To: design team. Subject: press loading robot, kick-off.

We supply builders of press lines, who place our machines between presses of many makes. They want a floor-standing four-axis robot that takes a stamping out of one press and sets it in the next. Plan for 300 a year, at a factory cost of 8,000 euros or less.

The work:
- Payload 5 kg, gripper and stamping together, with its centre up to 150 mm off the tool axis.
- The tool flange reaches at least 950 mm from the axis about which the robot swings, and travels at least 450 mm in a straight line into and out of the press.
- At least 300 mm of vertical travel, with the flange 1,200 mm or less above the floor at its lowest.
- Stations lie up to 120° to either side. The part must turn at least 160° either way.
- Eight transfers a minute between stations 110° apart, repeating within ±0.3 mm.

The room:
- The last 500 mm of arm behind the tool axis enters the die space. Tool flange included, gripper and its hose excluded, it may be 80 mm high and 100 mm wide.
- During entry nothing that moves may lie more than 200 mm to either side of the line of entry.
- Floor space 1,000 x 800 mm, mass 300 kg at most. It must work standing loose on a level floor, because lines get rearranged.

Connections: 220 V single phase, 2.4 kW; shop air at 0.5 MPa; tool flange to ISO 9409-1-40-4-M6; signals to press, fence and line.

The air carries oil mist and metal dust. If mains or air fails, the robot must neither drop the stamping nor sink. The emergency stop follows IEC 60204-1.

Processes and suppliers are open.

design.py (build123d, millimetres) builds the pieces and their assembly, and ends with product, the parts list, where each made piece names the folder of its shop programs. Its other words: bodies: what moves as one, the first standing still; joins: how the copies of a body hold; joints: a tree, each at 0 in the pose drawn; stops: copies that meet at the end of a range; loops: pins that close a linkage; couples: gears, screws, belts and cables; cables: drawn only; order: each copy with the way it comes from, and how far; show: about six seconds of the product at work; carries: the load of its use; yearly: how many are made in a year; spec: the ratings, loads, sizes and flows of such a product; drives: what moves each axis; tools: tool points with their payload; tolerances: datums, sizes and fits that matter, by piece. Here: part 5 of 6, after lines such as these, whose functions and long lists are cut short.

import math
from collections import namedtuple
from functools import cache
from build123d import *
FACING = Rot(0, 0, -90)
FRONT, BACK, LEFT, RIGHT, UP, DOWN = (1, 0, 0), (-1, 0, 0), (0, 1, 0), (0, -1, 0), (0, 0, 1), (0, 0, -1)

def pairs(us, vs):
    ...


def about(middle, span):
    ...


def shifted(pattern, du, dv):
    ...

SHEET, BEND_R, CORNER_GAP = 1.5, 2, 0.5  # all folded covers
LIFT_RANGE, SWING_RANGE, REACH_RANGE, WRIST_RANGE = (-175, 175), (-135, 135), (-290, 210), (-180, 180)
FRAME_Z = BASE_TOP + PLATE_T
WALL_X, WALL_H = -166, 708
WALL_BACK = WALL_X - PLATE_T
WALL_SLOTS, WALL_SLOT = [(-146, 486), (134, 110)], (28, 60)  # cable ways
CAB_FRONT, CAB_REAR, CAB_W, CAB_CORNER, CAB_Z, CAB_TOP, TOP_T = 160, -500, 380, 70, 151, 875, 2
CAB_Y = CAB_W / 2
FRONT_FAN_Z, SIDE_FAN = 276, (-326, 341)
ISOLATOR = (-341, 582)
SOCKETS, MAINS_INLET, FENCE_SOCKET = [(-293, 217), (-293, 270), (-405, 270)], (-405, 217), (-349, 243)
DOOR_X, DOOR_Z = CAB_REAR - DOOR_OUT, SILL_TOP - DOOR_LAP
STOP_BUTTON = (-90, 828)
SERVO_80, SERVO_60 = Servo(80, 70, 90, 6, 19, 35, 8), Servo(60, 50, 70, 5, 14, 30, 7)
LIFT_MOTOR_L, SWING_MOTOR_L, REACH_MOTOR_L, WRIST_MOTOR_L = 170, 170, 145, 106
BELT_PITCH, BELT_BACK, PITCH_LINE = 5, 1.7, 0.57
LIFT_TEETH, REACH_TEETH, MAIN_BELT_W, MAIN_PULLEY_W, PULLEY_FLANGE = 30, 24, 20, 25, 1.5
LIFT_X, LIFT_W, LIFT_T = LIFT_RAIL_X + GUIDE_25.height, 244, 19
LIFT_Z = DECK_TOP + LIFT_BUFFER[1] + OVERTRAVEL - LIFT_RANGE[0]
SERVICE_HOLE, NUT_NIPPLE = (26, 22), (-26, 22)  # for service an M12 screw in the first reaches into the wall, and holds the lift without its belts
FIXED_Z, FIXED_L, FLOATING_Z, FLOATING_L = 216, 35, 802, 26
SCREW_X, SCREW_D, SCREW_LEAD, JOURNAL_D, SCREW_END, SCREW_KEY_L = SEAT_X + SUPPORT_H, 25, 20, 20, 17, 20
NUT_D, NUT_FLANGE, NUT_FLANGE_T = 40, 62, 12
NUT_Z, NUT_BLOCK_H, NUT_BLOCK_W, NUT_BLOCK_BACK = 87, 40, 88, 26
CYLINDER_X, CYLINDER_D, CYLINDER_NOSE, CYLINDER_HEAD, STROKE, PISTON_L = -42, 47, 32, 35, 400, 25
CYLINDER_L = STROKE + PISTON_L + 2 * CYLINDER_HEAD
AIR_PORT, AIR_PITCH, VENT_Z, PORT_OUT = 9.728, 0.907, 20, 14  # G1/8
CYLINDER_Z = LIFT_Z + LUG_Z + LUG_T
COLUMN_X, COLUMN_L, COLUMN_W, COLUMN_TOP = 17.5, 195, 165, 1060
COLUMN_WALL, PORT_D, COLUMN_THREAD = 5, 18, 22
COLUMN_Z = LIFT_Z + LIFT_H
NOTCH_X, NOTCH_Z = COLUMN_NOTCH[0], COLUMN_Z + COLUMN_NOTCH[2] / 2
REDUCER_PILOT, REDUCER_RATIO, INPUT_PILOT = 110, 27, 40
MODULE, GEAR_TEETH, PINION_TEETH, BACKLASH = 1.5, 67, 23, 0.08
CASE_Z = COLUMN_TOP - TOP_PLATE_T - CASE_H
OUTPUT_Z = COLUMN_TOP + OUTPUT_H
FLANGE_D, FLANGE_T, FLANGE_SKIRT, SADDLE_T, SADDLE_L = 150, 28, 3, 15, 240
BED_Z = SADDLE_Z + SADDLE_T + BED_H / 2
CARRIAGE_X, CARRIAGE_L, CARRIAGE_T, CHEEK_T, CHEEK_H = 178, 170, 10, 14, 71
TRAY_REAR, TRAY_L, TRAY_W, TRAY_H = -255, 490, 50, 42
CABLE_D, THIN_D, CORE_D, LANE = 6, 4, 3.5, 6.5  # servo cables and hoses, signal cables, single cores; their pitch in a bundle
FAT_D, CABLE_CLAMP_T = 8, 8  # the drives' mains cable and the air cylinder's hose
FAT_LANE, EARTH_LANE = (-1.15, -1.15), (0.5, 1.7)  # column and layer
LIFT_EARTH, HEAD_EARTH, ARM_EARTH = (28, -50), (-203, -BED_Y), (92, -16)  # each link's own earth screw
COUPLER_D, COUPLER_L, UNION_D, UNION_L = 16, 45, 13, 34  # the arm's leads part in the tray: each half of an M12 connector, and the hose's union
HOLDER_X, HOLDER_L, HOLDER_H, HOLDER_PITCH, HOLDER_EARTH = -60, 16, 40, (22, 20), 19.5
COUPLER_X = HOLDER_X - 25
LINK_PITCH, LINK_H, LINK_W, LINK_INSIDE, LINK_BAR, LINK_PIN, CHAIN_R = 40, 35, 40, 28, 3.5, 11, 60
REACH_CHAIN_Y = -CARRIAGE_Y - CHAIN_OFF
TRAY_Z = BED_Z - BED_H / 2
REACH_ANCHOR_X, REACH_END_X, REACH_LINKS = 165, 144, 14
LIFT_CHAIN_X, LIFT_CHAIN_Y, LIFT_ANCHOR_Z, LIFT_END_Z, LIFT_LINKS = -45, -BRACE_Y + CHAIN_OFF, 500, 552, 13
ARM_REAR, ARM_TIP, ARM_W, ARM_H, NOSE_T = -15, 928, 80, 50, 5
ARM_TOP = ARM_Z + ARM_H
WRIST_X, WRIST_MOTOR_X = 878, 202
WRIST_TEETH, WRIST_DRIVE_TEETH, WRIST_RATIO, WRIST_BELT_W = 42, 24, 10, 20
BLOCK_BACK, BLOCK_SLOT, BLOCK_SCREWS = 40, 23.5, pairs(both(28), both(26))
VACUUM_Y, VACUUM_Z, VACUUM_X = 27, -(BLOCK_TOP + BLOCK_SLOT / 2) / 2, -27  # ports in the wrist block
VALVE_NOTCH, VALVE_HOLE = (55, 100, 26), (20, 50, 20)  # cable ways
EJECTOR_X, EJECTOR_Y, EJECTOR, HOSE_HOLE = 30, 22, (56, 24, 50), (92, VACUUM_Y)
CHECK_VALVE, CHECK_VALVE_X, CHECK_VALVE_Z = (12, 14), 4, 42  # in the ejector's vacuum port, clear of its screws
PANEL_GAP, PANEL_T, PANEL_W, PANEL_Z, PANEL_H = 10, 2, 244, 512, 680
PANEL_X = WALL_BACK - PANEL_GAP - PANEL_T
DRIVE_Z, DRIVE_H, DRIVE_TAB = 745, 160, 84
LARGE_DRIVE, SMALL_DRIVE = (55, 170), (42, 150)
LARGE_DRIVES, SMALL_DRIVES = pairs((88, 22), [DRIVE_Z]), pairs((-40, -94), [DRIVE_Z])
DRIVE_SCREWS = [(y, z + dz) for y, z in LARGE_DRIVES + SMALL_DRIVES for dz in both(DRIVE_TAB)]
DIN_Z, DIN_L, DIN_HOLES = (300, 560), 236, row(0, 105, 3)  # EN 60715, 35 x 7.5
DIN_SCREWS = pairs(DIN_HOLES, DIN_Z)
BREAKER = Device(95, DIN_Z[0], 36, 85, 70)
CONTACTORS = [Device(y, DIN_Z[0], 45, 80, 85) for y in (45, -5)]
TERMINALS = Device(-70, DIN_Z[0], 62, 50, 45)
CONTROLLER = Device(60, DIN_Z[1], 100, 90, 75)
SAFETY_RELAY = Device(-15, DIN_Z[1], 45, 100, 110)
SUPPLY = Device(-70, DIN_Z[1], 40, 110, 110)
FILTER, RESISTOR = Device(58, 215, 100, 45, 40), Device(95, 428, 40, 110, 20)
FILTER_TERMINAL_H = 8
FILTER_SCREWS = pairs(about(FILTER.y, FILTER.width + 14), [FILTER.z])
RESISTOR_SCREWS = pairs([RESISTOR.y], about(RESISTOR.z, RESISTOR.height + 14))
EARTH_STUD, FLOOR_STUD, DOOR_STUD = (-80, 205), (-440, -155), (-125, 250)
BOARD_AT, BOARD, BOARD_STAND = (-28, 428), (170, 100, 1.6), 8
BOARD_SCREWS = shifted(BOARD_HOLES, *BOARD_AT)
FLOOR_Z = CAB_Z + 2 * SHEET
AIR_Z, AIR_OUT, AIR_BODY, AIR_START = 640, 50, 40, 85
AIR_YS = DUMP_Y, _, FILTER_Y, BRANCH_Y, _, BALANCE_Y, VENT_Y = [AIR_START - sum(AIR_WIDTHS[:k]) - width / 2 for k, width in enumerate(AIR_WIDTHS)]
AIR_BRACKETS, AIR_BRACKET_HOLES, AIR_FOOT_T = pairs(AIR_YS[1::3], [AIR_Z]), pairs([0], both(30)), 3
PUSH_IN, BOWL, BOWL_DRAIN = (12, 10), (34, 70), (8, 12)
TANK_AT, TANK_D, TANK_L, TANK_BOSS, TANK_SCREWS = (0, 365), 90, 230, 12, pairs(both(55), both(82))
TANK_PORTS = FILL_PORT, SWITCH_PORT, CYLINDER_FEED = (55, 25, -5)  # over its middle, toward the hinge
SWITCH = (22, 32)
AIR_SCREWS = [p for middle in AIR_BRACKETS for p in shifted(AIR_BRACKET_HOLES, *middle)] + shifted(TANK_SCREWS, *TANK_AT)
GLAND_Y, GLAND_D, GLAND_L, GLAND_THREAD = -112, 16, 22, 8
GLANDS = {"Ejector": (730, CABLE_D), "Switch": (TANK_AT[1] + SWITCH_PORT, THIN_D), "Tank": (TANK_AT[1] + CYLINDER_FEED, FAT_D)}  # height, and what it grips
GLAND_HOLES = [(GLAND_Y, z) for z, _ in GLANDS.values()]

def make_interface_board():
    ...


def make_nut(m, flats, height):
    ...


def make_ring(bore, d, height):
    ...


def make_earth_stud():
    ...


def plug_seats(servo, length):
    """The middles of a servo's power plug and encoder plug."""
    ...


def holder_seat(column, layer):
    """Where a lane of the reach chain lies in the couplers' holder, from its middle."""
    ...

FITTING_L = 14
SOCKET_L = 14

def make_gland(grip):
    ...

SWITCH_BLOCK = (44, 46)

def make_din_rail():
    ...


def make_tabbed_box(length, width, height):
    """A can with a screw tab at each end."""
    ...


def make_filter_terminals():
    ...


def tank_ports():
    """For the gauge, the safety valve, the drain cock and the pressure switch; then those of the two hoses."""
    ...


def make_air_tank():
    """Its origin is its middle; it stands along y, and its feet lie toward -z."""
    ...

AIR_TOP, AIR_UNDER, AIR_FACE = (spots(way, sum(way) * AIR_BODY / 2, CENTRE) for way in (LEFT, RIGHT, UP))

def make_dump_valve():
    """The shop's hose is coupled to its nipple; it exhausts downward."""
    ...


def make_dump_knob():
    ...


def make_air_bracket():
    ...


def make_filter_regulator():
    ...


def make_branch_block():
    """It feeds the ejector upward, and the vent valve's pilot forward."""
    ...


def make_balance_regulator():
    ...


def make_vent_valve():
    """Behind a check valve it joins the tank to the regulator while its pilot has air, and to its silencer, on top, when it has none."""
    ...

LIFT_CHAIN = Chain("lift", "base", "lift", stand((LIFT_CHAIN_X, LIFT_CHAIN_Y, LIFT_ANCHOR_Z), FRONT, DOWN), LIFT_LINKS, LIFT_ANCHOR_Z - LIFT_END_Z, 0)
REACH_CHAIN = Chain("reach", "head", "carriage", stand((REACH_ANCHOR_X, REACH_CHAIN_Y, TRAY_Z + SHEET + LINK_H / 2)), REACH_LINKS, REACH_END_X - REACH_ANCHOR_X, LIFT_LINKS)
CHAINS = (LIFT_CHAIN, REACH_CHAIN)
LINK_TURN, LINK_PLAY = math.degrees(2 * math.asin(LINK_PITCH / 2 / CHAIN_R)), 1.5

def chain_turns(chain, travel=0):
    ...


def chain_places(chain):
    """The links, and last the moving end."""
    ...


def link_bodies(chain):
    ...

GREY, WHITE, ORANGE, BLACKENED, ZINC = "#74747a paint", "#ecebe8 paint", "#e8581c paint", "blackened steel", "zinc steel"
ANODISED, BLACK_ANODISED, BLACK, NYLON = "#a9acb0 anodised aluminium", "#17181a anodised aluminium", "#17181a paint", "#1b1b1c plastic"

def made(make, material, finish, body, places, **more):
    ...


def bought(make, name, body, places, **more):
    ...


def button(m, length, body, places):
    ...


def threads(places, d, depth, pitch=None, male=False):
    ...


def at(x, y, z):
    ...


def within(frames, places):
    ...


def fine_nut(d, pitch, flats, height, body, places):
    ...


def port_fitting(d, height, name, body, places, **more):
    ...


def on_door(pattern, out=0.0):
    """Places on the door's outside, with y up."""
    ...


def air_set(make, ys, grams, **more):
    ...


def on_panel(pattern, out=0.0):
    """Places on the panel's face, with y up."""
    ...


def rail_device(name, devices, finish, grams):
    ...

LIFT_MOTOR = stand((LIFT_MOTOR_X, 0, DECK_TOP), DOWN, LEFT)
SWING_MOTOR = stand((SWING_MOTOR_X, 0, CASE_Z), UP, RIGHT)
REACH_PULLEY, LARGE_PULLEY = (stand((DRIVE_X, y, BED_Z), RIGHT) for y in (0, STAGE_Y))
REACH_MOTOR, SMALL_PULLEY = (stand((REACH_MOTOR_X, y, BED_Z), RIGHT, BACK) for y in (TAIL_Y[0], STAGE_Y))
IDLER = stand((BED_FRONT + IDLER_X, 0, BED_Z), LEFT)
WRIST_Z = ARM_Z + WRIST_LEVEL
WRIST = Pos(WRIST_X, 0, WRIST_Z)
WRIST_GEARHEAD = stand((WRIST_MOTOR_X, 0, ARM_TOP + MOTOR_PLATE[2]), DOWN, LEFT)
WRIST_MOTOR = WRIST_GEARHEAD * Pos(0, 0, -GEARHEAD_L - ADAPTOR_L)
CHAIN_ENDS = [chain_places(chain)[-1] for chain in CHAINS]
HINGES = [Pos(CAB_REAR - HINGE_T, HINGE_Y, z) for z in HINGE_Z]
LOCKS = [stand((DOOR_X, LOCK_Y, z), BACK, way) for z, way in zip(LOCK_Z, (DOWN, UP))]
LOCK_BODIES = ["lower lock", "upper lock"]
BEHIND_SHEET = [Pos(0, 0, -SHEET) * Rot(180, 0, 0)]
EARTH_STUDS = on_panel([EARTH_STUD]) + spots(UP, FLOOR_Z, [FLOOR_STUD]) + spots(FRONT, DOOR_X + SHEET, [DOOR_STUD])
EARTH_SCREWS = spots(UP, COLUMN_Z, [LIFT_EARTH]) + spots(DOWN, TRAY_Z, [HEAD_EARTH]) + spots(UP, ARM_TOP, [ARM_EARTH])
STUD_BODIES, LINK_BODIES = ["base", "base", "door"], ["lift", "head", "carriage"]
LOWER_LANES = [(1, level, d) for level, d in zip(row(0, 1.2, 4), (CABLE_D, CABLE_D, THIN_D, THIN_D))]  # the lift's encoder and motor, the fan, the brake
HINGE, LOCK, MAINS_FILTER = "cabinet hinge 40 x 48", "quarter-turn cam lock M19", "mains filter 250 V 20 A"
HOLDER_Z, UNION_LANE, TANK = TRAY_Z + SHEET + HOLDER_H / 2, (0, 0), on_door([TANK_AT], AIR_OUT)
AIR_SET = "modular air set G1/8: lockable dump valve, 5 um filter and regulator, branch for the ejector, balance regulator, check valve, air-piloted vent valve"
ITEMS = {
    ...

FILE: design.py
    "Mains filter": bought(lambda: make_tabbed_box(*FILTER[2:]), MAINS_FILTER, "base", on_panel([FILTER[:2]]), material="steel", finish="nickel", grams=380),
    "Filter terminals": bought(make_filter_terminals, MAINS_FILTER, "base", on_panel([FILTER[:2]]), material="PA6-GF30 V0", finish=NYLON, grams=20),
    "Braking resistor": bought(lambda: make_tabbed_box(RESISTOR.height, RESISTOR.width, RESISTOR.depth), "braking resistor 50 ohm 100 W, aluminium clad, with a thermal switch", "base", within(on_panel([RESISTOR[:2]]), [Rot(0, 0, 90)]), material="aluminium", grams=200),
    "Device screw": button(4, 8, "base", on_panel(DRIVE_SCREWS + FILTER_SCREWS + RESISTOR_SCREWS, 3)),
    "DIN rail": bought(make_din_rail, "DIN rail 35 x 7.5", "base", on_panel(pairs([0], DIN_Z)), material="steel", finish=ZINC),
    "DIN rail screw": button(4, 6, "base", on_panel(DIN_SCREWS, 1)),
    "Breaker": rail_device("circuit breaker, 2 poles, 250 V C16", [BREAKER], "#e4e4e0 plastic", 220),
    "Contactor": rail_device("contactor 250 V 18 A, 24 V coil", CONTACTORS, "#8a8d90 plastic", 480),
    "Terminal strip": rail_device("DIN rail terminal strip, 10 x 4 mm2", [TERMINALS], "#9fa3a6 plastic", 110),
    "Controller": rail_device("motion controller, 4 axes, 24 V 12 W", [CONTROLLER], "#33363b plastic", 450),
    "Safety relay": rail_device("safety relay, 24 V, with two-channel inputs and test pulses for stop buttons, fence and enabling switch, 3 instant contacts and 3 delayed by 0.5 s",
                                [SAFETY_RELAY], "#e8c21c plastic", 350),

    "Power supply": rail_device("DIN rail power supply 220 V to 24 V 5 A", [SUPPLY], "#b8bbbe plastic", 600),
    "Earth stud": bought(make_earth_stud, "STUD M6x16", STUD_BODIES, [place * Pos(0, 0, -t) for place, t in zip(EARTH_STUDS, (PANEL_T, SHEET, SHEET))]),
    "Earth lug": bought(lambda: make_ring(6.4, 12, 1), "ring terminal M6", STUD_BODIES, EARTH_STUDS, material="copper", finish="tin"),
    "Earth nut": bought(lambda: make_nut(6, 10, 5.2), "ISO4032 M6", STUD_BODIES, within(EARTH_STUDS, at(0, 0, 1))),
    "Link earth lug": bought(lambda: make_ring(4.3, 9, 1), "ring terminal M4", LINK_BODIES, EARTH_SCREWS, material="copper", finish="tin"),
    "Earth screw": button(4, 6, LINK_BODIES, within(EARTH_SCREWS, at(0, 0, 1))),
    "Board standoff": bought(lambda: make_ring(3, 4.2, BOARD_STAND + PANEL_T), f"STANDOFF M3x{BOARD_STAND + PANEL_T}", "base", on_panel(BOARD_SCREWS, -PANEL_T)),
    "Interface board": made(make_interface_board, "FR4", "#1f6b3a plastic", "base", on_panel([BOARD_AT], BOARD_STAND)),
    "Board screw": button(3, 8, "base", on_panel(BOARD_SCREWS, BOARD_STAND + BOARD[2])),
    # air
    "Dump valve": air_set(make_dump_valve, [DUMP_Y], 170),
    "Dump knob": bought(make_dump_knob, AIR_SET, "door", within(on_door([(DUMP_Y, AIR_Z)], AIR_OUT), AIR_TOP), material="PA6", finish="#c8201a plastic"),
    "Air bracket": air_set(make_air_bracket, [y for y, _ in AIR_BRACKETS], 50),
    "Filter regulator": air_set(make_filter_regulator, [FILTER_Y], 210, threads=threads(AIR_FACE, AIR_PORT, 8, AIR_PITCH)),
    "Branch block": air_set(make_branch_block, [BRANCH_Y], 70),
    "Balance regulator": air_set(make_balance_regulator, [BALANCE_Y], 160),
    "Vent valve": air_set(make_vent_valve, [VENT_Y], 140),
    "Air tank": bought(make_air_tank, "air reservoir 1 l, 1 MPa", "door", TANK, material="steel", finish="#2f5f9e paint", grams=1400, threads=threads(tank_ports()[0], AIR_PORT, 8, AIR_PITCH)),
    "Gauge": port_fitting(40, 18, "pressure gauge 40, G1/8, 0 to 1 MPa", "door", within(on_door([(FILTER_Y, AIR_Z)], AIR_OUT), AIR_FACE) + within(TANK, tank_ports()[0][:1]), finish=BLACK, grams=60),
    "Safety valve": port_fitting(15, 36, "safety valve G1/8, 0.9 MPa", "door", within(TANK, tank_ports()[0][1:2])),
    "Drain cock": port_fitting(13, 20, "drain cock G1/8", "door", within(TANK, tank_ports()[0][2:3])),
    "Pressure switch": port_fitting(*SWITCH, "pressure switch G1/8, 24 V, closed above 0.35 MPa", "door", within(TANK, tank_ports()[0][3:]), finish=NYLON, grams=50),
    "Air set screw": button(5, 8, "door", on_door(AIR_SCREWS, AIR_FOOT_T)),
    **{f"{name} gland": bought(lambda grip=grip: make_gland(grip), f"cable gland M{GLAND_D} x 1.5, closed on {grip} mm", "door", on_door([(GLAND_Y, z)]), material="PA6", finish=NYLON,
                               threads=threads([Pos()], GLAND_D, GLAND_THREAD, 1.5, True)) for name, (z, grip) in GLANDS.items()},
    "Gland nut": fine_nut(GLAND_D, 1.5, 20, 5, "door", within(on_door(GLAND_HOLES), BEHIND_SHEET)),
}


def copies(name):
    item = ITEMS[name]
    piece = item.make()
    return [FACING * place * piece for place in item.places]


def named(name, *numbers):
    return [f"{name}-{k}" for k in numbers or range(1, len(ITEMS[name].places) + 1)]


def each(*names):
    """Copies by name: "Foot" stands for all its copies, "Foot-2" and "@group" for themselves."""
    return [copy for name in names for copy in (named(name) if name in ITEMS else [name])]


def place_of(copy):
    name, _, number = copy.rpartition("-")
    return ITEMS[name].places[int(number) - 1]


def xyz(point):
    """A point or direction of the robot's own axes, as the robot is turned."""
    return [round(v, 4) + 0.0 for v in (FACING * Pos(*point)).position]


def axis_of(place, axis=UP):
    return (place * Pos(*axis)).position - place.position


# ---------------------------------------------------------------- cables and hoses

CABLE_R, BUNDLE_R, EASY_R = 19, 25.5, 60
JACKET, HOSE, BROWN, BLUE, EARTH = "black rubber", "#2f7fd0 plastic", "#6b3f22 plastic", "#3f8fd8 plastic", "#8fbf2a plastic"
BOARD_X, TERMINAL_ROW = PANEL_X - BOARD_STAND - BOARD[2], 34
BOARD_TERMINALS = {**{name: (u, TERMINAL_ROW) for name, u in (("supply", 58), ("ejector", 16), ("safety", -13), ("controller", -55))},
                   **{name: (u, -TERMINAL_ROW) for name, u in (("side fan", 65), ("balance", 50), ("line", 24), ("press", -14), ("front fan", -42), ("brake", -64))}}
DRIVE_FOOT, DRIVE_TOP = about(DRIVE_Z, DRIVE_H)
DRIVE_YS = [y for y, _ in LARGE_DRIVES + SMALL_DRIVES]
(UPPER_Y, UPPER_Z), (LOWER_Y, LOWER_Z) = shifted(WALL_SLOTS, 0, FRAME_Z)
SOCKET_Y = CAB_Y - SOCKET_L
UNDER_BED = TRAY_Z - 4.25
NOTCH_INSIDE, SADDLE_END = 2 * COLUMN_WALL - COLUMN_W / 2, -SADDLE_L / 2
TRAY_TURN, CHAIN_Z = TRAY_REAR + 18, TRAY_Z + SHEET + LINK_H / 2


def lay(body, corners, radius=CABLE_R, offset=(0, 0, 0)):
    """The way beside a line of corners, with an arc in each; the offset turns with the line."""
    corners, offset = [Vector(c) for c in corners], Vector(offset)
    ways = [(b - a).normalized() for a, b in zip(corners, corners[1:])]
    points = [(corners[0] + offset, ways[0])]
    for corner, before, after in zip(corners[1:], ways, ways[1:]):
        angle, normal = before.get_angle(after), before.cross(after).normalized()
        start, spoke, axis = corner - before * radius * math.tan(math.radians(angle / 2)), before.cross(normal) * radius, Axis((0, 0, 0), normal)
        points += [(start - spoke + (spoke + offset).rotate(axis, turn), before.rotate(axis, turn)) for turn in (0, angle / 2, angle)]
        offset = offset.rotate(axis, angle)
    points.append((corners[-1] + offset, ways[-1]))
    return [[body, xyz(p), xyz(way)] for k, (p, way) in enumerate(points) if k == 0 or (p - points[k - 1][0]).length > 1]


def cable(*parts, d=CABLE_D, finish=JACKET):
    return {"d": d, "finish": finish, "through": [point for part in parts for point in part]}


def thin(*corners):
    return cable(lay("base", corners, 3.2 * THIN_D), d=THIN_D, finish="#8c8f92 plastic")


def cores(across, *corners):
    """Live and neutral, side by side."""
    return [cable(lay("base", corners, 13.5, Vector(across) * side), d=CORE_D, finish=finish) for side, finish in ((2.2, BROWN), (-2.2, BLUE))]


def through_chain(chain, y, z):
    return [[body, xyz((place * Pos(LINK_PITCH / 2, y, z)).position), xyz(axis_of(place, FRONT))] for body, place in zip(link_bodies(chain), chain_places(chain))]


def from_board(terminal, x, aside=0):
    u, v = BOARD_TERMINALS[terminal]
    return [(depth, BOARD_AT[0] - u + aside, BOARD_AT[1] + v) for depth in (BOARD_X, x)]


def plug(motor, size, length, which):
    """Where a cable enters a servo's power (0) or encoder (1) plug, coming from the shaft's side."""
    x, y, z = plug_seats(size, length)[which]
    return tuple((motor * Pos(x + 2, y, z + 9)).position)


def lane_x(column, layer):
    """The x at which a cable of the bundle runs, behind the panel, to the frame's upper slot."""
    return PANEL_X - 74 + 24 * column + 8 * layer


def to_column(column, layer, *start, radius=CABLE_R):
    """From its source through the upper slot, the lift chain and the column's notch, in a bundle of three by three."""
    y, z = column * LANE, layer * LANE
    lead = lay("base", [*start, (start[-1][0], UPPER_Y + y, UPPER_Z + z), (WALL_BACK, UPPER_Y + y, UPPER_Z + z)], radius)
    drop = lay("base", [(WALL_X, UPPER_Y, UPPER_Z), (LIFT_CHAIN_X, UPPER_Y, UPPER_Z), (LIFT_CHAIN_X, UPPER_Y, UPPER_Z - 40), (LIFT_CHAIN_X, LIFT_CHAIN_Y, UPPER_Z - 75), (LIFT_CHAIN_X, LIFT_CHAIN_Y, LIFT_ANCHOR_Z + 20)], BUNDLE_R, (0, y, z))
    rise = lay("lift", [(NOTCH_X, LIFT_CHAIN_Y, LIFT_END_Z + 20), (NOTCH_X, LIFT_CHAIN_Y, NOTCH_Z), (NOTCH_X, -COLUMN_W / 2, NOTCH_Z)], BUNDLE_R, (-z, y, 0))
    return lead + drop + through_chain(LIFT_CHAIN, y, z) + rise


def in_notch(column, layer):
    return NOTCH_X - layer * LANE, NOTCH_Z - column * LANE


def from_drive(drive, column, layer):
    x, y = lane_x(column, layer), DRIVE_YS[drive] + 8
    return to_column(column, layer, (x, y, DRIVE_FOOT), (x, y, UPPER_Z + layer * LANE))


def from_below(column, *start):
    x, y = lane_x(column, 0), BOARD_AT[0] - BOARD_TERMINALS["ejector"][0]
    return to_column(column, 0, *start, (x, y, UPPER_Z))


def to_head(column, layer):
    """From the notch up the column and the cable tube to the saddle's end. The leads twist over these 500 mm:
    270 degrees a metre, of the 360 that their robot cable is rated for."""
    y, z = -layer * LANE, -column * LANE
    foot_of_column = [(NOTCH_X, NOTCH_INSIDE, NOTCH_Z), (NOTCH_X, 0, NOTCH_Z), (LANE / 2, 0, NOTCH_Z), (LANE / 2, 0, NOTCH_Z + 30)]
    return lay("lift", foot_of_column, BUNDLE_R, (y, 0, z)) + lay("head", [(LANE / 2, 0, CASE_Z - 10), (LANE / 2, 0, UNDER_BED), (SADDLE_END, 0, UNDER_BED)], BUNDLE_R, (z, y, 0))


def tray_lanes(column, layer):
    """A lead's y and z in its bundle, and in the couplers' holder."""
    return (REACH_CHAIN_Y + layer * LANE, CHAIN_Z - column * LANE), shifted([holder_seat(column, layer)], REACH_CHAIN_Y, HOLDER_Z)[0]


def to_tray(column, layer, end=COUPLER_X - COUPLER_L):
    """From the saddle's end across to the tray, and into its socket."""
    (lane, seat), x = tray_lanes(column, layer), TRAY_TURN
    corners = [(SADDLE_END - 20, 0, UNDER_BED), (x, 0, UNDER_BED), (x, -45, UNDER_BED), (x, -73, CHAIN_Z), (x, REACH_CHAIN_Y, CHAIN_Z), (x + 28, REACH_CHAIN_Y, CHAIN_Z)]
    return lay("head", corners, BUNDLE_R, (0, -layer * LANE, -column * LANE)) + lay("head", [(x + 34, *lane), (x + 47, *lane), (x + 87, *seat), (end, *seat)], EASY_R)


def through_reach_chain(column, layer):
    y, z = layer * LANE, -column * LANE
    return through_chain(REACH_CHAIN, y, z) + lay("carriage", [(REACH_END_X - 20, REACH_CHAIN_Y, VALVE_Z), (VALVE_X, REACH_CHAIN_Y, VALVE_Z), (VALVE_X, -ARM_W / 2, VALVE_Z)], BUNDLE_R, (0, y, -z))


def to_valve_box(column, layer, start=COUPLER_X + COUPLER_L):
    """From its plug in the tray through the reach chain and into the valve box."""
    lane, seat = tray_lanes(column, layer)
    return lay("head", [(start, *seat), (0, *seat), (60, *lane), (REACH_ANCHOR_X - 20, *lane)], EASY_R) + through_reach_chain(column, layer)


VALVE_X, VALVE_Z = EJECTOR_X + 23, CHAIN_Z + 2 * CHAIN_R


def swing_cable(which):
    """Its leads are plugged in before the motor is lowered into the column."""
    (x, y, z), (start, level) = plug(SWING_MOTOR, SERVO_80, SWING_MOTOR_L, which), in_notch(-1, which)
    return [cable(from_drive(1, -1, which), lay("lift", [(start, NOTCH_INSIDE, level), (start, y, level), (start, y, level + 60), (x, y, level + 120), (x, y, z - 18)]))]


def reach_cable(which):
    (x, y, z), column = plug(REACH_MOTOR, SERVO_60, REACH_MOTOR_L, which), 1 - which
    x, level = x + 2 + (which - 0.5) * LANE, UNDER_BED - column * LANE
    return [cable(from_drive(2, column, -1), to_head(column, -1), lay("head", [(SADDLE_END - 20, LANE, level), (x, LANE, level), (x, LANE, z), (x, y, z)]))]


def wrist_cable(which):
    (x, y, z), start, level, (out, high, _) = plug(WRIST_MOTOR, SERVO_60, WRIST_MOTOR_L, which), VALVE_X + LANE, VALVE_Z + which * LANE, VALVE_HOLE
    high += ARM_TOP + (which - 0.5) * LANE
    corners = [(start, -30, level), (start, -12, level), (start + 25, out, high), (145, out, high), (165, y, high), (x, y, high), (x, y, z)]
    return [cable(from_drive(3, which, 1), to_head(which, 1), to_tray(which, 1)), cable(to_valve_box(which, 1), lay("carriage", corners))]


def ejector_line(column, finish, ends, *ways):
    """ends: where it is parted in the tray."""
    level = VALVE_Z + column * LANE
    last = lay("carriage", [(VALVE_X, -20, level), (VALVE_X, EJECTOR_Y - EJECTOR[1] / 2, level)])
    return [cable(*ways, to_head(column, 0), to_tray(column, 0, ends[0]), finish=finish), cable(to_valve_box(column, 0, ends[1]), last, finish=finish)]


def through_gland(name, *start, inside, radius=CABLE_R):
    """Along the door's outside to a gland and through it; from inside on it hangs free, in a loop that lets the door open."""
    z, _ = GLANDS[name]
    return lay("door", [*start, (AIR_X, GLAND_Y, z), (inside[0], GLAND_Y, z), inside], radius)


def lower_lane(lane):
    y, z, _ = LOWER_LANES[lane]
    return LOWER_Y + y * LANE, LOWER_Z + z * LANE


def to_lift_motor(lane, end, *start):
    """Down beside the panel, through the frame's lower slot and up into a plug."""
    (x, y, _), (side, level) = end, lower_lane(lane)
    return [*start, (start[-1][0], side, start[-1][2]), (start[-1][0], side, level), (x, side, level), (x, y, level), end]


def lift_cable(which):
    x, y, end = PANEL_X - 52 - 8 * which, DRIVE_YS[0], Vector(plug(LIFT_MOTOR, SERVO_80, LIFT_MOTOR_L, which)) - Vector(3, 0, 0)
    return [cable(lay("base", to_lift_motor(1 - which, tuple(end), (x, y, DRIVE_FOOT), (x, y, UPPER_Z))))]


def bridge(x, level, *ends):
    """Corners from one terminal (y, z) over a level to another."""
    (y0, z0), (y1, z1) = ends
    return (x, y0, z0), (x, y0, level), (x, y1, level), (x, y1, z1)


def top(device):
    return device.z + device.height / 2


def foot(device):
    return device.z - device.height / 2


def bus_plug(drive, z):
    return PANEL_X - (LARGE_DRIVE if drive < 2 else SMALL_DRIVE)[1] - 8, DRIVE_YS[drive] - 10, DRIVE_Z + z


def bus_link(start, drive):
    end = bus_plug(drive, 5)
    return thin(start, (-395, *start[1:]), (-395, *end[1:]), end)


def to_socket(number, *corners):
    x, z = SOCKETS[number]
    return thin(*corners, (x, SOCKET_Y - 30, z + 40), (x, SOCKET_Y - 30, z), (x, SOCKET_Y, z))


ROW_X, SWITCH_Z, FILTER_TOP = PANEL_X - 32, ISOLATOR[1] - SWITCH_BLOCK[0] / 2, top(FILTER) + FILTER_TERMINAL_H
BOARD_ROWS = about(BOARD_AT[1], 2 * TERMINAL_ROW)
AIR_X, TANK_SIDE, AIR_PORT_OUT = DOOR_X - AIR_OUT, TANK_AT[0] - TANK_D / 2 - TANK_BOSS, AIR_BODY / 2 + PUSH_IN[1]
FILL_Z, PRESSURE_Z, FEED_Z = (TANK_AT[1] + z for z in TANK_PORTS)
BOWL_Z, DRAIN_Y = AIR_Z - AIR_BODY / 2 - BOWL[1] - BOWL_DRAIN[1], TANK_AT[0] + TANK_D / 2 + 25
INLET = Vector(MAINS_INLET[0], SOCKET_Y, MAINS_INLET[1])
VACUUM_LEVEL, CYLINDER_PORT = WRIST_Z + VACUUM_Z, CYLINDER_Z + CYLINDER_L - VENT_Z
RELAY_FACE, CONTROLLER_FACE = PANEL_X - SAFETY_RELAY.depth, PANEL_X - CONTROLLER.depth

FAT_R, CORE_R, THIN_R = 3 * FAT_D, 3.3 * CORE_D, 3.2 * THIN_D
(FAT_X, FAT_Z), FAT_Y = in_notch(*FAT_LANE), -64
(EARTH_X, EARTH_Z), EARTH_OFF, EARTH_UNDER = in_notch(*EARTH_LANE), EARTH_LANE[1] * LANE, UNDER_BED - EARTH_LANE[0] * LANE
EARTH_TURN, EARTH_SEAT, EARTH_IN_CHAIN = TRAY_TURN + 2 * LANE, (REACH_CHAIN_Y + HOLDER_EARTH, HOLDER_Z), tray_lanes(*EARTH_LANE)[0]
STUD_X = PANEL_X - 2
BRAKE_Y, GREASE_Z = BOARD_AT[0] - BOARD_TERMINALS["brake"][0] - 1, LIFT_Z + NUT_NIPPLE[1]


def earth(*parts):
    """Parts are ways, or a body and its corners."""
    return cable(*[lay(part[0], part[1:], CORE_R) if isinstance(part, tuple) else part for part in parts], d=CORE_D, finish=EARTH)


CABLES = [
    # servo power, encoders and brakes
    *[length for make in (lift_cable, swing_cable, reach_cable, wrist_cable) for which in (0, 1) for length in make(which)],
    thin(*to_lift_motor(3, tuple(Vector(plug(LIFT_MOTOR, SERVO_80, LIFT_MOTOR_L, 0)) + Vector(4, 0, 0)), *from_board("brake", PANEL_X - 35, 3.5))),
    thin(*from_board("brake", PANEL_X - 25, -1), (PANEL_X - 25, BRAKE_Y, 368), (-312, BRAKE_Y, 368), (-312, BRAKE_Y, DRIVE_FOOT)),
    thin(*bridge(-335, DRIVE_FOOT - 18, *[(y, DRIVE_FOOT) for y in DRIVE_YS[1:3]])),
    # the braking resistor, and its thermal switch in the first contactor's coil
    cable(lay("base", [(PANEL_X - RESISTOR.depth, RESISTOR.y, top(RESISTOR) - 12), (-310, RESISTOR.y, top(RESISTOR) - 12), (-310, RESISTOR.y, DRIVE_FOOT)])),
    thin((PANEL_X - RESISTOR.depth, RESISTOR.y, 380), (-240, RESISTOR.y, 380), (-240, 50, 380), (-240, 50, top(CONTACTORS[0]))),
    # mains: inlet, isolator, breaker, filter, contactors, terminals, drives
    *cores(FRONT, INLET + Vector(0, 0, 3), (INLET.X, 155, 220), (-375, 155, 250), (-375, 155, 490), (-352, 155, 525), (-352, 155, SWITCH_Z)),
    *cores(FRONT, (-332, 155, SWITCH_Z), (-332, 155, 360), (-332, BREAKER.y, 360), (ROW_X, BREAKER.y, 360), (ROW_X, BREAKER.y, top(BREAKER))),
    *cores(LEFT, (ROW_X, BREAKER.y, foot(BREAKER)), (ROW_X, BREAKER.y, FILTER_TOP)),
    *cores(LEFT, (ROW_X, CONTACTORS[0].y, FILTER_TOP), (ROW_X, CONTACTORS[0].y, foot(CONTACTORS[0]))),
    *cores(LEFT, *bridge(ROW_X, 358, *[(c.y, top(c)) for c in CONTACTORS])),
    *cores(LEFT, *bridge(ROW_X + 10, 243, (CONTACTORS[1].y, foot(CONTACTORS[1])), (TERMINALS.y + 20, foot(TERMINALS)))),
    *cores(LEFT, (PANEL_X - FILTER.depth + 3, 20, FILTER_TOP - 3), (-290, 20, FILTER_TOP - 3), (-290, SUPPLY.y, FILTER_TOP - 3), (-290, SUPPLY.y, 480), (-260, SUPPLY.y, 480), (-260, SUPPLY.y, foot(SUPPLY))),
    cable(lay("base", [(ROW_X + 10, DRIVE_YS[3], top(TERMINALS)), (ROW_X + 10, DRIVE_YS[3], 352), (-325, DRIVE_YS[3], 352), (-325, DRIVE_YS[3], DRIVE_FOOT)], FAT_R), d=FAT_D),
    *[cable(lay("base", bridge(-325 + 20 * (k % 2), DRIVE_TOP + 26, (DRIVE_YS[k], DRIVE_TOP), (DRIVE_YS[k + 1], DRIVE_TOP)), FAT_R), d=FAT_D) for k in range(3)],
    # earth: inlet to the panel's stud, and from there to the terminals, the box, the door and each moving link
    earth(("base", INLET - Vector(0, 0, 5), (INLET.X, 160, 212), (INLET.X, 160, 178), (-250, 160, 178), (-250, EARTH_STUD[0], 178), (STUD_X, EARTH_STUD[0], 178), (STUD_X, EARTH_STUD[0], EARTH_STUD[1] - 6))),
    earth(("base", (ROW_X + 10, EARTH_STUD[0], foot(TERMINALS)), (ROW_X + 10, EARTH_STUD[0], 255), (STUD_X, EARTH_STUD[0], 228), (STUD_X, EARTH_STUD[0], EARTH_STUD[1] + 6))),
    earth(("base", (STUD_X, EARTH_STUD[0] - 6, EARTH_STUD[1] - 2), (STUD_X, FLOOR_STUD[1], EARTH_STUD[1] - 2), (STUD_X, FLOOR_STUD[1], FLOOR_Z + 2), (FLOOR_STUD[0] + 6, FLOOR_STUD[1], FLOOR_Z + 2))),
    earth(("base", (FLOOR_STUD[0] - 6, FLOOR_STUD[1], FLOOR_Z + 2), (-462, FLOOR_STUD[1], FLOOR_Z + 2), (-462, FLOOR_STUD[1], 345)),
          ("door", (-488, DOOR_STUD[0] - 6, 345), (-488, DOOR_STUD[0] - 6, 320), (DOOR_X + 3.5, DOOR_STUD[0], 285), (DOOR_X + 3.5, DOOR_STUD[0], DOOR_STUD[1] + 6))),
    earth(to_column(*EARTH_LANE, (STUD_X, EARTH_STUD[0] - 6, EARTH_STUD[1] + 2), (STUD_X, -119, EARTH_STUD[1] + 2), (STUD_X, -119, 250), (-215, -119, 300), (-215, -119, UPPER_Z + EARTH_OFF), radius=CORE_R),
          ("lift", (EARTH_X, NOTCH_INSIDE, EARTH_Z), (EARTH_X, -55, EARTH_Z), (LIFT_EARTH[0] + 4.5, LIFT_EARTH[1], COLUMN_Z + 2))),
    earth(("lift", (LIFT_EARTH[0], LIFT_EARTH[1] + 4.5, COLUMN_Z + 2), (LIFT_EARTH[0], -28, COLUMN_Z + 2), (0, -EARTH_OFF, NOTCH_Z), (0, -EARTH_OFF, NOTCH_Z + 40)),
          ("head", (0, -EARTH_OFF, CASE_Z - 10), (0, -EARTH_OFF, EARTH_UNDER), (HEAD_EARTH[0] + 6, -EARTH_OFF, EARTH_UNDER), (HEAD_EARTH[0] + 1, HEAD_EARTH[1] + 4.5, TRAY_Z - 2))),
    earth(("head", (HEAD_EARTH[0] - 4.5, HEAD_EARTH[1], TRAY_Z - 2), (EARTH_TURN, HEAD_EARTH[1], TRAY_Z - 4), (EARTH_TURN, -48, TRAY_Z - 5), (EARTH_TURN, -73, HOLDER_Z), (EARTH_TURN, *EARTH_SEAT), (HOLDER_X, *EARTH_SEAT)),
          lay("head", [(HOLDER_X + 20, *EARTH_SEAT), (0, *EARTH_SEAT), (60, *EARTH_IN_CHAIN), (REACH_ANCHOR_X - 20, *EARTH_IN_CHAIN)], EASY_R), through_reach_chain(*EARTH_LANE),
          ("carriage", (VALVE_X + EARTH_OFF, -38, VALVE_Z + LANE / 2), (VALVE_X + EARTH_OFF, -26, VALVE_Z + LANE / 2), (ARM_EARTH[0] - 4, ARM_EARTH[1] - 2, ARM_TOP + 2))),
    # 24 V and signals
    *[thin(*bridge(x, top(SUPPLY) + 16, (SUPPLY.y + 10, top(SUPPLY)), (d.y, top(d)))) for x, d in ((PANEL_X - 12, CONTROLLER), (PANEL_X - 22, SAFETY_RELAY))],
    *[thin(start, corner, (*corner[:2], foot(d))) for (start, corner), d in ((from_board("supply", ROW_X), SUPPLY), (from_board("controller", ROW_X), CONTROLLER), (from_board("safety", ROW_X), SAFETY_RELAY))],
    *[bus_link(bus_plug(k - 1, 25) if k else (CONTROLLER_FACE, CONTROLLER.y, CONTROLLER.z + 15), k) for k in range(4)],
    thin((CAB_REAR + 2 * SHEET + SWITCH_BLOCK[1], *STOP_BUTTON), (-420, *STOP_BUTTON), (-420, SAFETY_RELAY.y, 575), (RELAY_FACE, SAFETY_RELAY.y, 575)),
    thin((RELAY_FACE, SAFETY_RELAY.y, 545), (RELAY_FACE - 18, SAFETY_RELAY.y, 545), (RELAY_FACE - 18, 30, 545), (CONTROLLER_FACE, 30, 545)),
    thin((-248, SAFETY_RELAY.y - 9, foot(SAFETY_RELAY)), (-248, SAFETY_RELAY.y - 9, top(CONTACTORS[1]))),
    thin((-262, SAFETY_RELAY.y, foot(SAFETY_RELAY)), (-262, SAFETY_RELAY.y, 490), (-248, 58, 420), (-248, 58, top(CONTACTORS[0]))),
    to_socket(0, *from_board("press", -275), (-275, SOCKET_Y - 30, BOARD_ROWS[0]), (-275, SOCKET_Y - 30, 280)),
    to_socket(1, (CONTROLLER_FACE, 104, 550), (SOCKETS[1][0], 104, 550), (SOCKETS[1][0], 104, 500)),
    to_socket(2, *from_board("line", SOCKETS[2][0]), (SOCKETS[2][0], 110, BOARD_ROWS[0])),
    # two channels each from the fence's socket and from the pendant's straight to the safety relay
    thin((FENCE_SOCKET[0], SOCKET_Y, FENCE_SOCKET[1]), (FENCE_SOCKET[0], 125, FENCE_SOCKET[1]), (FENCE_SOCKET[0], 125, 536), (FENCE_SOCKET[0], SAFETY_RELAY.y - 12, 536), (RELAY_FACE, SAFETY_RELAY.y - 12, 536)),
    thin(*[(SOCKETS[1][0] - 4.5, y, z) for y, z in ((SOCKET_Y, SOCKETS[1][1]), (SOCKET_Y - 30, SOCKETS[1][1]), (SOCKET_Y - 30, 310), (70, 500))], (-335, 50, 560), (-335, SAFETY_RELAY.y + 12, 560), (RELAY_FACE, SAFETY_RELAY.y + 12, 560)),
    # the tank's pressure switch
    cable(through_gland("Switch", (AIR_X, TANK_SIDE - SWITCH[1], PRESSURE_Z), inside=(-476, GLAND_Y + 20, PRESSURE_Z - 20), radius=THIN_R),
          lay("base", [(-470, -60, 330), (-470, -60, 260), (-420, -60, 260), (-420, *from_board("balance", 0)[0][1:]), from_board("balance", 0)[0]], THIN_R), d=THIN_D, finish="#8c8f92 plastic"),
    thin(*from_board("side fan", -245), (-245, -165, BOARD_ROWS[0]), (SIDE_FAN[0] + 60, -165, BOARD_ROWS[0])),
    thin(*from_board("front fan", -236), (-236, lower_lane(2)[0], BOARD_ROWS[0]), (-236, *lower_lane(2)), (80, *lower_lane(2)), (146, 60, FRONT_FAN_Z), (146, 30, FRONT_FAN_Z)),
    *ejector_line(1, JACKET, about(COUPLER_X, 2 * COUPLER_L), from_below(1, *from_board("ejector", lane_x(1, 0)))),
    # grease, from its nipple on the lift plate to the ball nut
    cable(lay("lift", [(LIFT_X, NUT_NIPPLE[0], GREASE_Z), (SCREW_X, NUT_NIPPLE[0], GREASE_Z), (SCREW_X, NUT_NIPPLE[0], LIFT_Z + NUT_Z - NUT_FLANGE_T)], THIN_R), d=THIN_D, finish="#e6e2d2 plastic"),
    # air: the filter's drain, the vent valve's pilot; vent valve, tank, cylinder; branch block, ejector, wrist
    cable(lay("door", [(AIR_X, FILTER_Y, BOWL_Z), (AIR_X, FILTER_Y, BOWL_Z - 16), (AIR_X, DRAIN_Y, BOWL_Z - 50), (AIR_X, DRAIN_Y, DOOR_Z)], THIN_R), d=THIN_D, finish=HOSE),
    cable(lay("door", [(AIR_X - AIR_PORT_OUT - out, y, AIR_Z) for y, out in ((BRANCH_Y, 0), (BRANCH_Y, 16), (VENT_Y, 16), (VENT_Y, 0))], THIN_R), d=THIN_D, finish=HOSE),
    cable(lay("door", [(AIR_X, VENT_Y, AIR_Z - AIR_PORT_OUT), (AIR_X, VENT_Y, FILL_Z), (AIR_X, TANK_SIDE, FILL_Z)]), finish=HOSE),
    cable(through_gland("Tank", (AIR_X, TANK_SIDE, FEED_Z), inside=(-455, GLAND_Y, FEED_Z - 30), radius=FAT_R),
          to_column(*FAT_LANE, (-450, -105, 290), (-450, -105, 230), (-395, -100, 230), (-395, -100, UPPER_Z + FAT_LANE[1] * LANE), radius=FAT_R),
          lay("lift", [(FAT_X, NOTCH_INSIDE, FAT_Z), (FAT_X, -48, FAT_Z), (FAT_X, -48, FAT_Z + 45), (FAT_X, FAT_Y, FAT_Z + 85), (CYLINDER_X, FAT_Y, FAT_Z + 140), (CYLINDER_X, FAT_Y, CYLINDER_PORT),
                       (CYLINDER_X, -CYLINDER_D / 2 - PORT_OUT, CYLINDER_PORT)], FAT_R), d=FAT_D, finish=HOSE),
    *ejector_line(0, HOSE, about(HOLDER_X, UNION_L), through_gland("Ejector", (AIR_X, BRANCH_Y, AIR_Z + AIR_PORT_OUT), (AIR_X, BRANCH_Y, GLANDS["Ejector"][0]), inside=(-468, GLAND_Y, 700)),
                  from_below(0, (-450, -30, 500), (-450, -30, 430), (-380, -30, 430), (lane_x(0, 0), BOARD_AT[0] - BOARD_TERMINALS["ejector"][0], 490))),
    cable(lay("carriage", [(EJECTOR_X + CHECK_VALVE_X + CHECK_VALVE[1], EJECTOR_Y, ARM_TOP + CHECK_VALVE_Z), (*HOSE_HOLE, ARM_TOP + CHECK_VALVE_Z), (*HOSE_HOLE, VACUUM_LEVEL), (WRIST_X - BLOCK_BACK - FITTING_L, VACUUM_Y, VACUUM_LEVEL)]), finish=HOSE),
]


# ---------------------------------------------------------------- joins, joints, order and show


def joined(how, firsts, seconds):
    """Joins copies one to one, or all of the first to the one second."""
    firsts, seconds = each(*firsts.split(", ")), each(*seconds.split(", "))
    return [[a, b, how] for a, b in zip(firsts, seconds * len(firsts) if len(seconds) == 1 else seconds)]


JOINS = [
    # the electrical box is spot welded on its laps; the hood's floor is TIG welded
    *joined("weld", "Fan side, Vent side", "Box floor"), *joined("weld", "Fan side, Vent side", "Header"), *joined("weld", "Hood floor", "Motor hood"),
    # dowels (m6 in H7) and the bearings' inner rings (on k6) are drawn at their nominal size
    *joined("press", "Case dowel", "Gear case"), *joined("press", "Left inner ring, Right inner ring", "Drive shaft"), *joined("press", "Frame dowel", "Base plate"), *joined("press", "Saddle dowel", "Swing flange"), *joined("press", "Bed dowel", "Bed"), *joined("press", "Arm dowel", "Carriage plate"),
    *joined("press", "Floating support rings", "Ball screw"), *joined("press", "Tube seal", "Gear case"), *joined("press", "Idler outer ring", "Idler"),
    *joined("press", "Wall dowel", "Frame wall"), *joined("press", "Rib dowel", "Frame wall"), *joined("press", "Plate dowel", "Lift plate"),
    *joined("press", "Column dowel-1, Column dowel-2", "Shelf"), *joined("press", "Column dowel-3, Column dowel-4", "Top plate"),
    *joined("press", "Wrist outer ring", "Wrist block"), *joined("press", "Arm plug", "Arm"),
    *joined("press", "Cable tube", "Swing flange"),
    *[step for k in (1, 2, 3) for step in joined("press", f"Bracket nut-{2 * k - 1}, Bracket nut-{2 * k}", f"Chain bracket-{k}")],
    *joined("press", "Pan nut", "Drive pan"), *joined("press", "Cover nut", "Drive cover"), *joined("press", "Shell nut", "Shell"),
    *joined("press", "Fan side nut, Jamb nut", "Fan side"), *joined("press", "Vent side nut", "Vent side"), *joined("press", "Door nut", "Door"), *joined("press", "Board standoff, Panel nut", "Panel"),
    *joined("press", "Earth stud", "Panel, Box floor, Door"), *joined("glue", "Slot liner, Lower liner", "Frame wall"), *joined("glue", "Baffle grommet", "Baffle"),
    *joined("glue", "Door gasket", "Door"), *joined("glue", "Jamb seal", "Fan side, Vent side"), *joined("snap", "Notch grommet", "Column"),
    *joined("press", "Swing stop dowel", "Top plate"), *joined("press", "Swing dog dowel", "Swing flange"),
    *joined("glue", "Coupler holder", "Tray"), *joined("press", "Power plug, Encoder plug, Ejector plug, Hose union", "Coupler holder"),
    *joined("stake", "Rivet nut", "Arm"), *joined("glue", "Wiper", "Top cover"), *joined("glue", "Saddle grommet", "Saddle"), *joined("snap", "Hose grommet, Hole plug", "Arm"), *joined("snap", "Cable grommet", "Valve box"),
    *joined("snap", "Breaker, Contactor, Terminal strip", "DIN rail-1"), *joined("snap", "Controller, Safety relay, Power supply", "DIN rail-2"),
]


def joint(name, kind, on, moves, point, axis, travel=None, **more):
    return {"name": name, "type": kind, "on": on, "moves": moves, "at": xyz(point), "axis": xyz(axis), **({"range": list(travel)} if travel else {}), **more}


def chain_joints(chain):
    bodies, across = [chain.fixed] + link_bodies(chain), axis_of(chain.anchor, RIGHT)
    return [joint(moves, "hinge", on, moves, place.position, across, (round(-turn - LINK_PLAY * (on != chain.fixed), 2), round(LINK_TURN + LINK_PLAY - turn, 2)), limp=True)
            for on, moves, place, turn in zip(bodies, bodies[1:], chain_places(chain), chain_turns(chain))]

JOINTS = [
    joint("lift", "slide", "base", "lift", (0, 0, COLUMN_Z), UP, LIFT_RANGE),
    joint("swing", "hinge", "lift", "head", (0, 0, OUTPUT_Z), UP, SWING_RANGE),
    joint("reach", "slide", "head", "carriage", (CARRIAGE_X, 0, BED_Z), FRONT, REACH_RANGE),
    joint("wrist", "hinge", "carriage", "spindle", WRIST.position, UP, WRIST_RANGE),
    joint("lift screw", "hinge", "base", "lift screw", (SCREW_X, 0, FIXED_Z), UP),
    joint("lift rotor", "hinge", "base", "lift rotor", LIFT_MOTOR.position, UP),
    joint("swing gear", "hinge", "lift", "swing gear", (0, 0, COLUMN_TOP), UP),
    joint("swing rotor", "hinge", "lift", "swing rotor", SWING_MOTOR.position, UP),
    joint("reach pulley", "hinge", "head", "reach pulley", REACH_PULLEY.position, LEFT),
    joint("reach rotor", "hinge", "head", "reach rotor", REACH_MOTOR.position, LEFT),
    joint("idler", "hinge", "head", "idler", IDLER.position, LEFT),
    joint("wrist pulley", "hinge", "carriage", "wrist pulley", WRIST_GEARHEAD.position, UP),
    joint("wrist rotor", "hinge", "carriage", "wrist rotor", WRIST_MOTOR.position, UP),
    joint("door", "hinge", "base", "door", HINGES[0].position, UP, (0, 155), after={lock: 90 for lock in LOCK_BODIES}),
    *[joint(lock, "hinge", "door", lock, place.position, BACK, (0, 90), holds_by=[f"Lock insert-{k + 1}", f"Lock barrel-{k + 1}"]) for k, (lock, place) in enumerate(zip(LOCK_BODIES, LOCKS))],
    *chain_joints(LIFT_CHAIN), *chain_joints(REACH_CHAIN),
]

REACH_PER_TURN = REACH_TEETH * BELT_PITCH
COUPLES = [
    {"follows": "lift screw", "drive": "lift", "ratio": -360 / SCREW_LEAD, "between": ["Ball screw-1", "Ball nut-1"], "unit": True},
    {"follows": "lift rotor", "drive": "lift screw", "between": ["Lift pulley-1", "Screw pulley-1"], "belt": "Lift belt-1"},
    {"follows": "swing gear", "drive": "swing", "ratio": REDUCER_RATIO, "between": ["Reducer input-1", "Reducer output-1"], "unit": True},
    {"follows": "swing rotor", "drive": "swing gear", "ratio": -GEAR_TEETH / PINION_TEETH, "between": ["Swing pinion-1", "Swing gear-1"]},
    {"follows": "reach pulley", "drive": "reach", "ratio": 360 / REACH_PER_TURN, "between": ["Reach pulley-1", "Clamp plate-1"], "belt": "Reach belt-1"},
    {"follows": "idler", "drive": "reach pulley", "between": ["Idler-1", "Reach pulley-1"], "belt": "Reach belt-1"},
    {"follows": "reach rotor", "drive": "reach pulley", "between": ["Small pulley-1", "Large pulley-1"], "belt": "Reduction belt-1"},
    {"follows": "wrist pulley", "drive": "wrist", "between": ["Wrist pulley-1", "Spindle pulley-1"], "belt": "Wrist belt-1"},
    {"follows": "wrist rotor", "drive": "wrist pulley", "ratio": WRIST_RATIO, "between": ["Wrist sun-1", "Wrist carrier-1"], "unit": True},
]


def put(names, way=None, travel=150, **more):
    """One step; its copies come from way, or in place."""
    return [{"put": each(*names.split(", ")), **({"from": xyz(way), "travel": travel} if way else {}), **more}]


def along(names, *moves):
    return put(names, path=[xyz(move) for move in moves])


def guide_steps(axis, way, *travels):
    """The blocks run on to their rails, the far pair first."""
    return [step for k, travel in enumerate(travels, 1)
            for step in put(", ".join(f"{axis} block-{n}, {axis} block cap-{n}, {axis} block cap-{n + 4}, {axis} nipple-{n}" for n in (k, k + 2)), way, travel)]


def screwed(names, travel=80, numbers=(), way=UP):
    """Screws, nuts and pins, each from its own side."""
    steps = {}
    for copy in named(names, *numbers) if numbers else each(*names.split(", ")):
        steps.setdefault(tuple(xyz(axis_of(place_of(copy), way))), []).append(copy)
    return [{"put": group, "from": list(side), "travel": travel} for side, group in steps.items()]


def group(name, *steps):
    return [{"group": name, "steps": [step for some in steps for step in some]}]


def chain_steps(chain):
    k = CHAINS.index(chain) + 1
    links = range(chain.first_link + 1, chain.first_link + chain.links + 1)
    pins = [f"Chain pin-{2 * (n + k - 1) - 1}, Chain pin-{2 * (n + k - 1)}" for n in (*links, links.stop)]
    fixed, moving = axis_of(chain.anchor), axis_of(CHAIN_ENDS[k - 1], DOWN)
    clamp = f"{chain.name.capitalize()} cable clamp"
    return [*put(f"Chain anchor-{k}, {clamp}-1", tuple(fixed), 50), *screwed("Anchor screw", 50, (2 * k - 1, 2 * k)), *put(f"Chain end-{k}, {clamp}-2", tuple(moving), 50), *screwed("Chain end screw", 50, (2 * k - 1, 2 * k)),
            *[step for n, pair in zip(links, pins) for step in put(f"Chain link-{n}, {pair}", in_place="opened")], *put(pins[-1], in_place="opened")]


def motor_steps(axis, place):
    return [*put(f"{axis} motor, {axis} rotor", tuple(axis_of(place, DOWN)), 60), *screwed(f"{axis} motor screw", 140)]


def bracket_steps(k, way, travel, reach):
    pair = (2 * k - 1, 2 * k)
    return [*group(f"bracket {k}", put(f"Chain bracket-{k}"), screwed("Bracket nut", 15, pair)), *put(f"@bracket {k}", way, travel), *screwed("Bracket screw", reach, pair)]


def earth_steps(k, lug="Link earth lug", fastener="Earth screw"):
    return screwed(lug, 25, [k]) + screwed(fastener, 25, [k])


def stud_steps(k):
    return screwed("Earth stud", 30, [k], DOWN) + earth_steps(k, "Earth lug", "Earth nut")
